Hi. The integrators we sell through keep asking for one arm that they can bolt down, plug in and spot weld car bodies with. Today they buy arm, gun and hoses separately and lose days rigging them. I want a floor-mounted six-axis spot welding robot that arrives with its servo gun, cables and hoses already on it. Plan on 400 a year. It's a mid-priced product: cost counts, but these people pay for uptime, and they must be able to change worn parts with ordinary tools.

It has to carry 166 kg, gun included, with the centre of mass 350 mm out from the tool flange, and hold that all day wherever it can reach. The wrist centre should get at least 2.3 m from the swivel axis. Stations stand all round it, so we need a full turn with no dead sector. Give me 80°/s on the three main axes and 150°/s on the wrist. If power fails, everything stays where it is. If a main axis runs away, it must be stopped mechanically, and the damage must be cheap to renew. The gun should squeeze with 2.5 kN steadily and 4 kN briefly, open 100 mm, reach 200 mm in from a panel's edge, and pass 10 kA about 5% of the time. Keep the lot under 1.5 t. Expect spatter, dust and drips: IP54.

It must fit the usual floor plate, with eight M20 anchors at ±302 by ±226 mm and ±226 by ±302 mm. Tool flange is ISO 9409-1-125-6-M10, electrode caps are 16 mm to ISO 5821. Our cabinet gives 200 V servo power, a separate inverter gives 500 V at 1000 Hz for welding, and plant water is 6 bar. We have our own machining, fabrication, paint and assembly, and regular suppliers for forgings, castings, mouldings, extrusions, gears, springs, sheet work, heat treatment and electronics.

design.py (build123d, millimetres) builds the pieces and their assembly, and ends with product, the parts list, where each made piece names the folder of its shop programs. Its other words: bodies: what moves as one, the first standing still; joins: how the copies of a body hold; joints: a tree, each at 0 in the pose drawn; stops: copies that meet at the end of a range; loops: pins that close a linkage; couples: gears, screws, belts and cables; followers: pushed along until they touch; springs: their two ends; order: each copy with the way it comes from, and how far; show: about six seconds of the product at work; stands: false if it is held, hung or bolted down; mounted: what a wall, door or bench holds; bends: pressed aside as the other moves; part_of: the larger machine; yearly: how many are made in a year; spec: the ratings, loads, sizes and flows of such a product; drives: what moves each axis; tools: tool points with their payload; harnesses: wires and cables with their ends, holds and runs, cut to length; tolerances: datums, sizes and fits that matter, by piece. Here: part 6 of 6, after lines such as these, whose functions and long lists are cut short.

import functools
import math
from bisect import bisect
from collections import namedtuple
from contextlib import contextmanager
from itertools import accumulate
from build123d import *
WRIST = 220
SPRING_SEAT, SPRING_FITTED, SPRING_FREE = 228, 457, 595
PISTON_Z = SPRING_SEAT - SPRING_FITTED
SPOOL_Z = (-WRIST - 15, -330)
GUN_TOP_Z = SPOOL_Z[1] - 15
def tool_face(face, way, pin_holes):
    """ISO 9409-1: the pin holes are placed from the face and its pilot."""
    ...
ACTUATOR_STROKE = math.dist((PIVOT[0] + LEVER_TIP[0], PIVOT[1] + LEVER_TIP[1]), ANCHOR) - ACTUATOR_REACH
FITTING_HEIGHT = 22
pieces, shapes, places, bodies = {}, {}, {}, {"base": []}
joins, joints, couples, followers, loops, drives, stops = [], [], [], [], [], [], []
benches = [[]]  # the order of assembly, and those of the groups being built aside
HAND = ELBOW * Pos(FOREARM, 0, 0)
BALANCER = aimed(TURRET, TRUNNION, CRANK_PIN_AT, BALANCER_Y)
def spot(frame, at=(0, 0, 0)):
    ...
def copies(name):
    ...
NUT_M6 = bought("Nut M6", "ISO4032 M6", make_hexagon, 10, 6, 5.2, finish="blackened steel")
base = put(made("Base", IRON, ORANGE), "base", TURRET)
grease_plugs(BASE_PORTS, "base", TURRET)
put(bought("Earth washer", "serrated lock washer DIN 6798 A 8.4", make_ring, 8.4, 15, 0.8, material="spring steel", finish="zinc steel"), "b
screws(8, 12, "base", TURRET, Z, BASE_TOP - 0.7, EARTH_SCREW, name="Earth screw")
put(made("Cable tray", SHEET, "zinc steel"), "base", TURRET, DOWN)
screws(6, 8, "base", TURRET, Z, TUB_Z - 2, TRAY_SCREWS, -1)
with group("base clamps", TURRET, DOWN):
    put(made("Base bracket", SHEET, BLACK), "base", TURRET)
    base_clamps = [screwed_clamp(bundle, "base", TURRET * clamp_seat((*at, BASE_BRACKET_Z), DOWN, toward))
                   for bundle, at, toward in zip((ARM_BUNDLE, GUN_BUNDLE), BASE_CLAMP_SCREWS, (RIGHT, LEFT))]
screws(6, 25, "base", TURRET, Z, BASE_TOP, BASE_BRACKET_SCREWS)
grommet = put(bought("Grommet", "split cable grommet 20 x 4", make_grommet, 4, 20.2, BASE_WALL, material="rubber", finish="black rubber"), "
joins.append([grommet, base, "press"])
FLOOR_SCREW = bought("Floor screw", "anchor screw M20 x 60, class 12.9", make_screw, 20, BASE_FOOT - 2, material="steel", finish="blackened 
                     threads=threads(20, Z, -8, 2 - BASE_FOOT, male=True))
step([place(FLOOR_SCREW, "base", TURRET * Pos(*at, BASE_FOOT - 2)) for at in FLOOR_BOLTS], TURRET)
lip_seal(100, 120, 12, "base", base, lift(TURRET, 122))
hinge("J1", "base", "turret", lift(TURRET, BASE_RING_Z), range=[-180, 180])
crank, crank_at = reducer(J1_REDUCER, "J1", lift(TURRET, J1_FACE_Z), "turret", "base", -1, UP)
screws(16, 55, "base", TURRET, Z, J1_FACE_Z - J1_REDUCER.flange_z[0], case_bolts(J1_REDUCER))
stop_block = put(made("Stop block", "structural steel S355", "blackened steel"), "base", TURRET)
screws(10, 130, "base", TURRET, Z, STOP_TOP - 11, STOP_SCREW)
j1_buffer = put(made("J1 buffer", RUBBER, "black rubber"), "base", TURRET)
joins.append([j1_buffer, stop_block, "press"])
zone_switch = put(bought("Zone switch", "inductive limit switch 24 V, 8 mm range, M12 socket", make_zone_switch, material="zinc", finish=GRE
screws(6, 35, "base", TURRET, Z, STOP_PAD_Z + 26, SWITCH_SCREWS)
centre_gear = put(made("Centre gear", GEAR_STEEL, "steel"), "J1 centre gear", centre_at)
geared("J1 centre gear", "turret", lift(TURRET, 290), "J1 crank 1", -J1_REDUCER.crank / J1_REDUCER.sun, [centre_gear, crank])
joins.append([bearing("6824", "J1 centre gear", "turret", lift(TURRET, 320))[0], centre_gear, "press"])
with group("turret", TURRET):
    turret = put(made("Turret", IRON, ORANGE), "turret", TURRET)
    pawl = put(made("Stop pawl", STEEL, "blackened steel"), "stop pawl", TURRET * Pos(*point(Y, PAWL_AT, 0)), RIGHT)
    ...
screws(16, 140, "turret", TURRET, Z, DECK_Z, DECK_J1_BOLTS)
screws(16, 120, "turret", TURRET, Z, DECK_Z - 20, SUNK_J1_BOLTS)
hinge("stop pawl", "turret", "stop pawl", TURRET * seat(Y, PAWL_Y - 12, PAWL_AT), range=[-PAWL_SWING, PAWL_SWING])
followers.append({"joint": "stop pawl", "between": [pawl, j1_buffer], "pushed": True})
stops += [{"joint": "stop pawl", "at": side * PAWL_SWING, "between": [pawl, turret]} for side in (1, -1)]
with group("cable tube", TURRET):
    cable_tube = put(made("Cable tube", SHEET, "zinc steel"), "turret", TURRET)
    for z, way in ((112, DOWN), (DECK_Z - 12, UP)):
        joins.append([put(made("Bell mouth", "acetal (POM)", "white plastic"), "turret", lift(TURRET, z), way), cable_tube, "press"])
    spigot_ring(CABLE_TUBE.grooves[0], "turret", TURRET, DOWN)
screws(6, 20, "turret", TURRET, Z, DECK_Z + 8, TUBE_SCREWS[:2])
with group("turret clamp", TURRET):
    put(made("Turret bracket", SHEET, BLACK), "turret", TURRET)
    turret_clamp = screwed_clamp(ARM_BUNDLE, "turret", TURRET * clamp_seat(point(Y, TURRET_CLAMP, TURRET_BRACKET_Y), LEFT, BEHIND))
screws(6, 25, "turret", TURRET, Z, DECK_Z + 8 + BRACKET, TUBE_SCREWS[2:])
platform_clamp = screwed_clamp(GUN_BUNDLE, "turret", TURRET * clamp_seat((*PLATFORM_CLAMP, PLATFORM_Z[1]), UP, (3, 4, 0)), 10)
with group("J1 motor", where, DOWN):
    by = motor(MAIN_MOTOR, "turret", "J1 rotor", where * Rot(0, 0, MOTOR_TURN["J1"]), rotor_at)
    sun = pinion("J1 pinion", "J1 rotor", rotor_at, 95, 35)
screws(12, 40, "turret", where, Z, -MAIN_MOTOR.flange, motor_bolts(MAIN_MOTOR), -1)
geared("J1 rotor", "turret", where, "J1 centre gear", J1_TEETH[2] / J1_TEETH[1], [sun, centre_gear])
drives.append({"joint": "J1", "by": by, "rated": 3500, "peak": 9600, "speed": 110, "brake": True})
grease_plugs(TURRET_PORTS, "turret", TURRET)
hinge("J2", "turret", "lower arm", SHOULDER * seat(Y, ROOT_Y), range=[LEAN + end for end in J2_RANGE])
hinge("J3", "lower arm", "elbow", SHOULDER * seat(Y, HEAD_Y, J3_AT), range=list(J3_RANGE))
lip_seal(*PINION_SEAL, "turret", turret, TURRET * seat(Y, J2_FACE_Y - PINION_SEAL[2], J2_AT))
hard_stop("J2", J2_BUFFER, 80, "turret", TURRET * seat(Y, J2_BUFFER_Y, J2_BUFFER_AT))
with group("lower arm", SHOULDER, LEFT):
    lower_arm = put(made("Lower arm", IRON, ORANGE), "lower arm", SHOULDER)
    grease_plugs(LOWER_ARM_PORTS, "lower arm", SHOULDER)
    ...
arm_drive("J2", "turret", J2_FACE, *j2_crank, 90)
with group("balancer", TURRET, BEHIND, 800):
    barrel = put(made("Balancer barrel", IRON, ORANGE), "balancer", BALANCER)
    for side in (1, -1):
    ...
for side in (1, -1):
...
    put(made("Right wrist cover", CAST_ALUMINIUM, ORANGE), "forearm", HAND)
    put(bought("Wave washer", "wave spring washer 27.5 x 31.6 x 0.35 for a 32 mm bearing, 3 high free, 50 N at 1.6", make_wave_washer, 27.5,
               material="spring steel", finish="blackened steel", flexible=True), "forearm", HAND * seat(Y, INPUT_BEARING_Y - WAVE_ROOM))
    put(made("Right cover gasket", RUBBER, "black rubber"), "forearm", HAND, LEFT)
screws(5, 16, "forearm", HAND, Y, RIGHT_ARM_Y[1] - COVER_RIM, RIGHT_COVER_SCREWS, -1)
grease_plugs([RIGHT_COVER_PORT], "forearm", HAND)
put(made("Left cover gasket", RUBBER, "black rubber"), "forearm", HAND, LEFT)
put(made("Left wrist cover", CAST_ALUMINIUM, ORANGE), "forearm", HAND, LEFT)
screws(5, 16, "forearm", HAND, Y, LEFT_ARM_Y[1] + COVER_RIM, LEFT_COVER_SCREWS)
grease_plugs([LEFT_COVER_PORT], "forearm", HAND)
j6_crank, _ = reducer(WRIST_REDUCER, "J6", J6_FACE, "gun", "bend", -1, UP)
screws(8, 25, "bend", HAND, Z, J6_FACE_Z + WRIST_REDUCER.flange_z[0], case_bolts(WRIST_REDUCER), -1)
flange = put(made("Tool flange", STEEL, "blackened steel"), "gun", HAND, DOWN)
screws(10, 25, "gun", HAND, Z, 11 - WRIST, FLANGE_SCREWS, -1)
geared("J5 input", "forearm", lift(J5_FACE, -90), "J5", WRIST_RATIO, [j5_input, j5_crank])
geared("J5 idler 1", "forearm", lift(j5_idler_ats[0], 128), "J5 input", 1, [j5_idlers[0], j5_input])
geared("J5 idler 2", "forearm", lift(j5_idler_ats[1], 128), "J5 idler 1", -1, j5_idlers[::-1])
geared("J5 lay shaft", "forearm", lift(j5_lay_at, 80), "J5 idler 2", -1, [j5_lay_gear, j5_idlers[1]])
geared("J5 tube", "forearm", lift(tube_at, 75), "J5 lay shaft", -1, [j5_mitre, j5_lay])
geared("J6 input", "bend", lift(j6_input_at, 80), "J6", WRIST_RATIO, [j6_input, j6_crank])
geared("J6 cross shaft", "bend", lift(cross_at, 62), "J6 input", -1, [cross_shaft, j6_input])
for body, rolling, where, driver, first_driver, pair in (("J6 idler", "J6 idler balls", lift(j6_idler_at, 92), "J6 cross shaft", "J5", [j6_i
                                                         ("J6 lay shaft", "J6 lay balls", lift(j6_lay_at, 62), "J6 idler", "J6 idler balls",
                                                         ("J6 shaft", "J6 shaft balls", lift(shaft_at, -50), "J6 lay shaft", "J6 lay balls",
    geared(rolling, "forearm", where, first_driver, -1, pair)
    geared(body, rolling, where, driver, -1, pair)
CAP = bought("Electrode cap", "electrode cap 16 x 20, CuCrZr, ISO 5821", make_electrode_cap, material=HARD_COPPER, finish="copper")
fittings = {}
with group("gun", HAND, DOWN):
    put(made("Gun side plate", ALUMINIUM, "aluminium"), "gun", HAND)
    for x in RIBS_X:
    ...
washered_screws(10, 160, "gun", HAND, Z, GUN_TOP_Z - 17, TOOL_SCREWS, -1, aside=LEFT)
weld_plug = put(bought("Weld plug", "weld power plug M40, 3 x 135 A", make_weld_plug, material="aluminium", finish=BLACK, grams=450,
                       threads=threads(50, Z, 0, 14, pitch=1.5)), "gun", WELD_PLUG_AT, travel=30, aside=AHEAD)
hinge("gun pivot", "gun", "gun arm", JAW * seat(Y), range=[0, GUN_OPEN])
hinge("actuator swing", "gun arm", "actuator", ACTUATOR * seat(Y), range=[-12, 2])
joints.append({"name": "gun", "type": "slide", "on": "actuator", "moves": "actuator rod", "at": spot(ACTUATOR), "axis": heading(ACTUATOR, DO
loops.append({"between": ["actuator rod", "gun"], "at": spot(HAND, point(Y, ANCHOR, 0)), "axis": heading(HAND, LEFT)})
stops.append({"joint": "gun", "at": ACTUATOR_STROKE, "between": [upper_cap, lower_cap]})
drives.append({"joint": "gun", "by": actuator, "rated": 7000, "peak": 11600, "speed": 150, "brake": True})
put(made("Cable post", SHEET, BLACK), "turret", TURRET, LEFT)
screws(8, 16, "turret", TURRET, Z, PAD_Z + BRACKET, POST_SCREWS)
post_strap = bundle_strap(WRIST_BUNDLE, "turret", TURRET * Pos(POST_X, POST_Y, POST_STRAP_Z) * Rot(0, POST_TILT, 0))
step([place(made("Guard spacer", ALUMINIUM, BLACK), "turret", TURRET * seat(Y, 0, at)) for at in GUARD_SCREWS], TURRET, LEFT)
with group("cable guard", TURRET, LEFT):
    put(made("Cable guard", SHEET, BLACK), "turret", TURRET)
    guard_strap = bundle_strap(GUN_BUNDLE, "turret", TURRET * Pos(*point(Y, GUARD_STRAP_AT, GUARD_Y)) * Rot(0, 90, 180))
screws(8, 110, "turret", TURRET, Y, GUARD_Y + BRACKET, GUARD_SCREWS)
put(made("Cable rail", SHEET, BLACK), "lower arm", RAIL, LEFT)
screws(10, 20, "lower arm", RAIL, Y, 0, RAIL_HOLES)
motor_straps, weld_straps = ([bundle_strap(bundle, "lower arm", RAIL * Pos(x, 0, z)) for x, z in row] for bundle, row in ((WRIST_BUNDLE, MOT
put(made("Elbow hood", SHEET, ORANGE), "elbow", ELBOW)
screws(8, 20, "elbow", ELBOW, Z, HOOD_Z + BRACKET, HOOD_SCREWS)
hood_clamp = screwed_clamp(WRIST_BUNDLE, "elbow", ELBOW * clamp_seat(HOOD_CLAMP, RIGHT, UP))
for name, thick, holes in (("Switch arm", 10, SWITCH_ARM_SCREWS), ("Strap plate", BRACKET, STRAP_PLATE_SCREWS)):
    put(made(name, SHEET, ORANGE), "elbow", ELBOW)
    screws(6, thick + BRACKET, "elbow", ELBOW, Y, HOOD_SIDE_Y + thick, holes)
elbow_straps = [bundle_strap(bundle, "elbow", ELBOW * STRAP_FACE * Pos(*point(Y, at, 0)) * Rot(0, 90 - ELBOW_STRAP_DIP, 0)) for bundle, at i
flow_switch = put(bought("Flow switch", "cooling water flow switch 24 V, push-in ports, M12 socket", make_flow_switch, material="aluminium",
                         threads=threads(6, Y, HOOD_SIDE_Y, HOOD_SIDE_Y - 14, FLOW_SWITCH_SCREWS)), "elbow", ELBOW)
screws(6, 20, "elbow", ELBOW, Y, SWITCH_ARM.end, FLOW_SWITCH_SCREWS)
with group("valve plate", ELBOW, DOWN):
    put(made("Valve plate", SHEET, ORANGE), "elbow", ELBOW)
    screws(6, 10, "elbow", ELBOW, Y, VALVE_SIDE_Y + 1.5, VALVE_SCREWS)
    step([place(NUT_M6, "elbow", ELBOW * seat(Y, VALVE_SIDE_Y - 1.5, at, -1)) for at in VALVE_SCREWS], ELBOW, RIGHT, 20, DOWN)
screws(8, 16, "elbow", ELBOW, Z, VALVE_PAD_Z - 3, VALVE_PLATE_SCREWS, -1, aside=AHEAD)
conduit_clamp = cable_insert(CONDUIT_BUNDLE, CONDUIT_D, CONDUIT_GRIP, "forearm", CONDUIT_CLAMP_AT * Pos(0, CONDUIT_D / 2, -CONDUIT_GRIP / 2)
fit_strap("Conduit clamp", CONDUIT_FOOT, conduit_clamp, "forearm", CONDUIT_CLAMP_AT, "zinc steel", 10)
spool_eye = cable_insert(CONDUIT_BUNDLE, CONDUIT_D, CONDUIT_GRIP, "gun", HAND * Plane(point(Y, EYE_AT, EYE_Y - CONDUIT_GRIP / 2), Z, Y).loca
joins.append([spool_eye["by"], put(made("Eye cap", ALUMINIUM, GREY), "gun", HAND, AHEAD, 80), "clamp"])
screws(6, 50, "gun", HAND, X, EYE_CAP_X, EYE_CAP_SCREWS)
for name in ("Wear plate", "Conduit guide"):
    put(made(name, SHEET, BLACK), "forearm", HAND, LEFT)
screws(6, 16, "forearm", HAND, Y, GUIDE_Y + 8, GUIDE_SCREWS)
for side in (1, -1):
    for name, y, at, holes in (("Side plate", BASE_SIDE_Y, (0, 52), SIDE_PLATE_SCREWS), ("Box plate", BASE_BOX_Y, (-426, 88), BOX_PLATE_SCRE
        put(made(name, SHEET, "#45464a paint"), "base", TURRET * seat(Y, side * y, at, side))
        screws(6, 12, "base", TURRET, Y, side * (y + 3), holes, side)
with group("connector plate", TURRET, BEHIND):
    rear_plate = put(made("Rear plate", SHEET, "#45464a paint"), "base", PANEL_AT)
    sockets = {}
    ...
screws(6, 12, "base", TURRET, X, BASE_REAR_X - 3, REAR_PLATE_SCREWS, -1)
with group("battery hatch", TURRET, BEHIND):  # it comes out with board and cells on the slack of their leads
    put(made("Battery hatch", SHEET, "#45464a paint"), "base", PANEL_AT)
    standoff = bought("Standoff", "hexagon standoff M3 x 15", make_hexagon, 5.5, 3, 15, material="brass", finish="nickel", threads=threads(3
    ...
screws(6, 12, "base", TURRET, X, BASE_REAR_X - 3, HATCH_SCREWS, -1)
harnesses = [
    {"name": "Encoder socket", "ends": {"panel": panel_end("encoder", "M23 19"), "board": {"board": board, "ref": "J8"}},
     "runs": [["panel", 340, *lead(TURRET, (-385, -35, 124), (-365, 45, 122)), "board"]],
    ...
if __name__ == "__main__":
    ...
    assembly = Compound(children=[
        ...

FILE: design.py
        *copies("Spherical bearing inner ring"),  # Spherical bearing inner ring
        *copies("Spherical bearing outer ring"),  # Spherical bearing outer ring
        *copies("Rod bush"),  # Rod bush
        *copies("Balancer rod"),  # Balancer rod
        *copies("Rod eye"),  # Rod eye
        *copies("Set screw M8x10"),  # Set screw M8x10
        *copies("Outer spring"),  # Outer spring
        *copies("Middle spring"),  # Middle spring
        *copies("Inner spring"),  # Inner spring
        *copies("Spring disc"),  # Spring disc
        *copies("Nut M20"),  # Nut M20
        *copies("Balancer lid"),  # Balancer lid
        *copies("Screw M8x16"),  # Screw M8x16
        *copies("Trunnion pin"),  # Trunnion pin
        *copies("Crank pin"),  # Crank pin
        *copies("Elbow housing"),  # Elbow housing
        *copies("Bearing 6910 inner ring"),  # Bearing 6910 inner ring
        *copies("Bearing 6910 outer ring"),  # Bearing 6910 outer ring
        *copies("Bearing 6910 balls"),  # Bearing 6910 balls
        *copies("J4 sun gear"),  # J4 sun gear
        *copies("Hard washer M16"),  # Hard washer M16
        *copies("Forearm"),  # Forearm
        *copies("Lip seal 38x52"),  # Lip seal 38x52
        *copies("J4 reducer case"),  # J4 reducer case
        *copies("J4 reducer carrier"),  # J4 reducer carrier
        *copies("J4 reducer main bearing"),  # J4 reducer main bearing
        *copies("J4 reducer crank gear"),  # J4 reducer crank gear
        *copies("J4 reducer cycloid disc"),  # J4 reducer cycloid disc
        *copies("O-ring 242"),  # O-ring 242
        *copies("O-ring 212"),  # O-ring 212
        *copies("Screw M10x40"),  # Screw M10x40
        *copies("Hard washer M12"),  # Hard washer M12
        *copies("Key 6x6x20"),  # Key 6x6x20
        *copies("J4 gear wheel"),  # J4 gear wheel
        *copies("Circlip 50"),  # Circlip 50
        *copies("Cable drum"),  # Cable drum
        *copies("Weld coupler"),  # Weld coupler
        *copies("Drum guard"),  # Drum guard
        *copies("Screw M6x10"),  # Screw M6x10
        *copies("Nut M6"),  # Nut M6
        *copies("Cable clamp 17 M6"),  # Cable clamp 17 M6
        *copies("Drum post"),  # Drum post
        *copies("Drum band"),  # Drum band
        *copies("Centring ring"),  # Centring ring
        *copies("O-ring 80"),  # O-ring 80
        *copies("Drive tube"),  # Drive tube
        *copies("Needle bearing HK2212 cup"),  # Needle bearing HK2212 cup
        *copies("Needle bearing HK2212 needles"),  # Needle bearing HK2212 needles
        *copies("Bearing 6907 inner ring"),  # Bearing 6907 inner ring
        *copies("Bearing 6907 outer ring"),  # Bearing 6907 outer ring
        *copies("Bearing 6907 balls"),  # Bearing 6907 balls
        *copies("Bearing cap"),  # Bearing cap
        *copies("Screw M4x40"),  # Screw M4x40
        *copies("J5 mitre gear"),  # J5 mitre gear
        *copies("Circlip 35"),  # Circlip 35
        *copies("Drive shaft"),  # Drive shaft
        *copies("Circlip 22"),  # Circlip 22
        *copies("J6 mitre gear"),  # J6 mitre gear
        *copies("J5 gear wheel"),  # J5 gear wheel
        *copies("Dowel 6x20"),  # Dowel 6x20
        *copies("Diamond pin 6x20"),  # Diamond pin 6x20
        *copies("Gear case gasket"),  # Gear case gasket
        *copies("Motor plate"),  # Motor plate
        *copies("Motor spacer"),  # Motor spacer
        *copies("O-ring 106"),  # O-ring 106
        *copies("Wrist motor frame"),  # Wrist motor frame
        *copies("Wrist motor stator"),  # Wrist motor stator
        *copies("Wrist motor brake"),  # Wrist motor brake
        *copies("Wrist motor encoder"),  # Wrist motor encoder
        *copies("Wrist motor bearing"),  # Wrist motor bearing
        *copies("Wrist motor rotor"),  # Wrist motor rotor
        *copies("O-ring 116"),  # O-ring 116
        *copies("Coupling"),  # Coupling
        *copies("Set screw M6x8"),  # Set screw M6x8
        *copies("Screw M8x100"),  # Screw M8x100
        *copies("J4 pinion"),  # J4 pinion
        *copies("Screw M8x50"),  # Screw M8x50
        *copies("J5 pinion"),  # J5 pinion
        *copies("Screw M8x20"),  # Screw M8x20
        *copies("Screw M8x25"),  # Screw M8x25
        *copies("Wrist body"),  # Wrist body
        *copies("Hard washer M10"),  # Hard washer M10
        *copies("Bearing 60.22 inner ring"),  # Bearing 60.22 inner ring
        *copies("Bearing 60.22 outer ring"),  # Bearing 60.22 outer ring
        *copies("Bearing 60.22 balls"),  # Bearing 60.22 balls
        *copies("Nose cap"),  # Nose cap
        *copies("Screw M4x16"),  # Screw M4x16
        *copies("Bend housing"),  # Bend housing
        *copies("Wrist reducer case"),  # Wrist reducer case
        *copies("Wrist reducer carrier"),  # Wrist reducer carrier
        *copies("Wrist reducer main bearing"),  # Wrist reducer main bearing
        *copies("Wrist reducer crank gear"),  # Wrist reducer crank gear
        *copies("Wrist reducer cycloid disc"),  # Wrist reducer cycloid disc
        *copies("O-ring 156"),  # O-ring 156
        *copies("Screw M8x30"),  # Screw M8x30
        *copies("Screw M10x30"),  # Screw M10x30
        *copies("Spring pin 10x24"),  # Spring pin 10x24
        *copies("Lip seal 130x150"),  # Lip seal 130x150
        *copies("Mesh shim"),  # Mesh shim
        *copies("Long cartridge"),  # Long cartridge
        *copies("Bearing 6005 inner ring"),  # Bearing 6005 inner ring
        *copies("Bearing 6005 outer ring"),  # Bearing 6005 outer ring
        *copies("Bearing 6005 balls"),  # Bearing 6005 balls
        *copies("J6 input gear shaft"),  # J6 input gear shaft
        *copies("Long spacer"),  # Long spacer
        *copies("Screw M5x20"),  # Screw M5x20
        *copies("Lock nut"),  # Lock nut
        *copies("Journal cartridge"),  # Journal cartridge
        *copies("Short mitre gear shaft"),  # Short mitre gear shaft
        *copies("Short spacer"),  # Short spacer
        *copies("O-ring 76"),  # O-ring 76
        *copies("Screw M5x35"),  # Screw M5x35
        *copies("Key 8x7x20"),  # Key 8x7x20
        *copies("Spur gear"),  # Spur gear
        *copies("Short cartridge"),  # Short cartridge
        *copies("Long mitre gear shaft"),  # Long mitre gear shaft
        *copies("Idler gear"),  # Idler gear
        *copies("Bearing 6004 inner ring"),  # Bearing 6004 inner ring
        *copies("Bearing 6004 outer ring"),  # Bearing 6004 outer ring
        *copies("Bearing 6004 balls"),  # Bearing 6004 balls
        *copies("Idler pin"),  # Idler pin
        *copies("Circlip 20"),  # Circlip 20
        *copies("Bearing 6805 inner ring"),  # Bearing 6805 inner ring
        *copies("Bearing 6805 outer ring"),  # Bearing 6805 outer ring
        *copies("Bearing 6805 balls"),  # Bearing 6805 balls
        *copies("J5 input gear"),  # J5 input gear
        *copies("Bearing 6804 inner ring"),  # Bearing 6804 inner ring
        *copies("Bearing 6804 outer ring"),  # Bearing 6804 outer ring
        *copies("Bearing 6804 balls"),  # Bearing 6804 balls
        *copies("Idler bridge"),  # Idler bridge
        *copies("Right wrist cover"),  # Right wrist cover
        *copies("Wave washer"),  # Wave washer
        *copies("Right cover gasket"),  # Right cover gasket
        *copies("Screw M5x16"),  # Screw M5x16
        *copies("Left cover gasket"),  # Left cover gasket
        *copies("Left wrist cover"),  # Left wrist cover
        *copies("Tool flange"),  # Tool flange
        *copies("Screw M10x25"),  # Screw M10x25
        *copies("Gun side plate"),  # Gun side plate
        *copies("Gun rib"),  # Gun rib
        *copies("Gun top plate"),  # Gun top plate
        *copies("Screw M10x35"),  # Screw M10x35
        *copies("Pivot block"),  # Pivot block
        *copies("Dowel 20x120"),  # Dowel 20x120
        *copies("Transformer core"),  # Transformer core
        *copies("Transformer head"),  # Transformer head
        *copies("Transformer foot"),  # Transformer foot
        *copies("Transformer terminal"),  # Transformer terminal
        *copies("Screw M10x45"),  # Screw M10x45
        *copies("Screw M10x16"),  # Screw M10x16
        *copies("Cable clamp 29 M10"),  # Cable clamp 29 M10
        *copies("Lower holder"),  # Lower holder
        *copies("O-ring 12"),  # O-ring 12
        *copies("Insulating sleeve"),  # Insulating sleeve
        *copies("Dowel bush"),  # Dowel bush
        *copies("Hose fitting 10"),  # Hose fitting 10
        *copies("Lower electrode arm"),  # Lower electrode arm
        *copies("Cap adapter"),  # Cap adapter
        *copies("Water riser"),  # Water riser
        *copies("Lower water tube"),  # Lower water tube
        *copies("Arm plug"),  # Arm plug
        *copies("Electrode cap"),  # Electrode cap
        *copies("Fixed insulator"),  # Fixed insulator
        *copies("Right lever"),  # Right lever
        *copies("Lever bush 25"),  # Lever bush 25
        *copies("Lever bush 20"),  # Lever bush 20
        *copies("Dowel 20x80"),  # Dowel 20x80
        *copies("Lever insulator"),  # Lever insulator
        *copies("Upper holder"),  # Upper holder
        *copies("Gun actuator case"),  # Gun actuator case
        *copies("Gun actuator rod"),  # Gun actuator rod
        *copies("Left lever"),  # Left lever
        *copies("Screw M10x80"),  # Screw M10x80
        *copies("Upper electrode arm"),  # Upper electrode arm
        *copies("Upper shank"),  # Upper shank
        *copies("Upper water tube"),  # Upper water tube
        *copies("Anchor stud"),  # Anchor stud
        *copies("Shunt"),  # Shunt
        *copies("Shunt lug"),  # Shunt lug
        *copies("Thick washer M10"),  # Thick washer M10
        *copies("Conical washer M10"),  # Conical washer M10
        *copies("Washer M10"),  # Washer M10
        *copies("Screw M10x100"),  # Screw M10x100
        *copies("Pivot cheek"),  # Pivot cheek
        *copies("Pivot pin"),  # Pivot pin
        *copies("Screw M10x160"),  # Screw M10x160
        *copies("Screw M10x120"),  # Screw M10x120
        *copies("Bus bar"),  # Bus bar
        *copies("Gun guard"),  # Gun guard
        *copies("Screw M6x14"),  # Screw M6x14
        *copies("Hose fitting 12"),  # Hose fitting 12
        *copies("Cable clamp 42 M6"),  # Cable clamp 42 M6
        *copies("Spool core"),  # Spool core
        *copies("Diamond pin 10x40"),  # Diamond pin 10x40
        *copies("Spool cheek"),  # Spool cheek
        *copies("Spool eye"),  # Spool eye
        *copies("Weld plug"),  # Weld plug
        *copies("Cable post"),  # Cable post
        *copies("Cable insert 67x24"),  # Cable insert 67x24
        *copies("Bundle strap"),  # Bundle strap
        *copies("Guard spacer"),  # Guard spacer
        *copies("Cable guard"),  # Cable guard
        *copies("Cable insert 67x36"),  # Cable insert 67x36
        *copies("Screw M8x110"),  # Screw M8x110
        *copies("Cable rail"),  # Cable rail
        *copies("Screw M10x20"),  # Screw M10x20
        *copies("Elbow hood"),  # Elbow hood
        *copies("Cable clamp 24 M6"),  # Cable clamp 24 M6
        *copies("Switch arm"),  # Switch arm
        *copies("Screw M6x16"),  # Screw M6x16
        *copies("Strap plate"),  # Strap plate
        *copies("Flow switch"),  # Flow switch
        *copies("Valve plate"),  # Valve plate
        *copies("Cable insert 52x42"),  # Cable insert 52x42
        *copies("Conduit clamp"),  # Conduit clamp
        *copies("Eye cap"),  # Eye cap
        *copies("Screw M6x50"),  # Screw M6x50
        *copies("Wear plate"),  # Wear plate
        *copies("Conduit guide"),  # Conduit guide
        *copies("Side plate"),  # Side plate
        *copies("Box plate"),  # Box plate
        *copies("Rear plate"),  # Rear plate
        *copies("Encoder socket"),  # Encoder socket
        *copies("Panel nut M23"),  # Panel nut M23
        *copies("Gun power socket"),  # Gun power socket
        *copies("Gun signal socket"),  # Gun signal socket
        *copies("Weld socket"),  # Weld socket
        *copies("Panel nut M40"),  # Panel nut M40
        *copies("Water union"),  # Water union
        *copies("Panel nut M20"),  # Panel nut M20
        *copies("Arm power socket"),  # Arm power socket
        *copies("Screw M4x12"),  # Screw M4x12
        *copies("Nut M4"),  # Nut M4
        *copies("Wrist power socket"),  # Wrist power socket
        *copies("Battery hatch"),  # Battery hatch
        *copies("Standoff"),  # Standoff
        *copies("Screw M3x8"),  # Screw M3x8
        *copies("Junction board"),  # Junction board
    ])

product = {
    "name": "Six-axis spot welding industrial robot arm, 166 kg, with servo gun",
    "yearly": 400,
    "pieces": pieces, "bodies": bodies, "joins": joins, "joints": joints, "couples": couples, "followers": followers, "loops": loops, "stops": stops, "drives": drives,
    "springs": [{"copy": spring, "from": ["balancer rod", spot(BALANCER, (0, 0, PISTON_Z))], "to": ["balancer", spot(BALANCER, (0, 0, SPRING_SEAT))]} for spring in springs],
    "bends": [shunt, [shunt[0], upper_holder]],
    "tools": [{"on": flange, "at": spot(HAND, (0, 0, -WRIST)), "payload_kg": 166}],  # the gun that is drawn is part of this payload
    "harnesses": harnesses,
    "tolerances": {"Tool flange": tool_face(-WRIST, 1, [5 - WRIST]), "Spool core": tool_face(SPOOL_Z[0], 1, [SPOOL_Z[0] - 5, SPOOL_Z[1] + 5]),
                   "Gun top plate": tool_face(GUN_TOP_Z, -1, [GUN_TOP_Z - 5])},
    "order": benches[0],
    "stands": False, "mounted": [base], "part_of": "car body welding cell, on its floor plate",
    "show": [{"move": {"J1": -25, "J2": 28, "J3": -8, "J5": -20, "J6": 25}, "seconds": 1.3},
             {"move": {"gun": ACTUATOR_STROKE}, "seconds": 0.5},
             {"move": {"gun": 0}, "seconds": 0.4},
             {"move": {"J1": 20, "J2": 14, "J3": -14, "J4": 45, "J5": -45, "J6": -45}, "seconds": 1.6},
             {"move": {"gun": ACTUATOR_STROKE}, "seconds": 0.5},
             {"move": {"gun": 0}, "seconds": 0.4},
             {"move": {"J1": 0, "J2": 0, "J3": 0, "J4": 0, "J5": 0, "J6": 0}, "seconds": 1.3}],
    "spec": {"grams": 1050000 + 90000,  # arm and gun, both estimated
             "volts": 200, "mates": [[flange, "PCD 125"]],
             "ip": 54,  # of joints and motors; the base breathes through its cable tube
             "loads": [{"joint": "gun", "newtons": 7000}],
             "flows": [{"of": "water", "bar": 6, **{mouth: spot(fittings[f"{name} holder {side}"][1], (0, 0, FITTING_HEIGHT - 2)) for mouth, side in zip(("in", "out"), sides)}}
                       for name, sides in (("lower", ("left", "right")), ("upper", ("right", "left")))]},
}
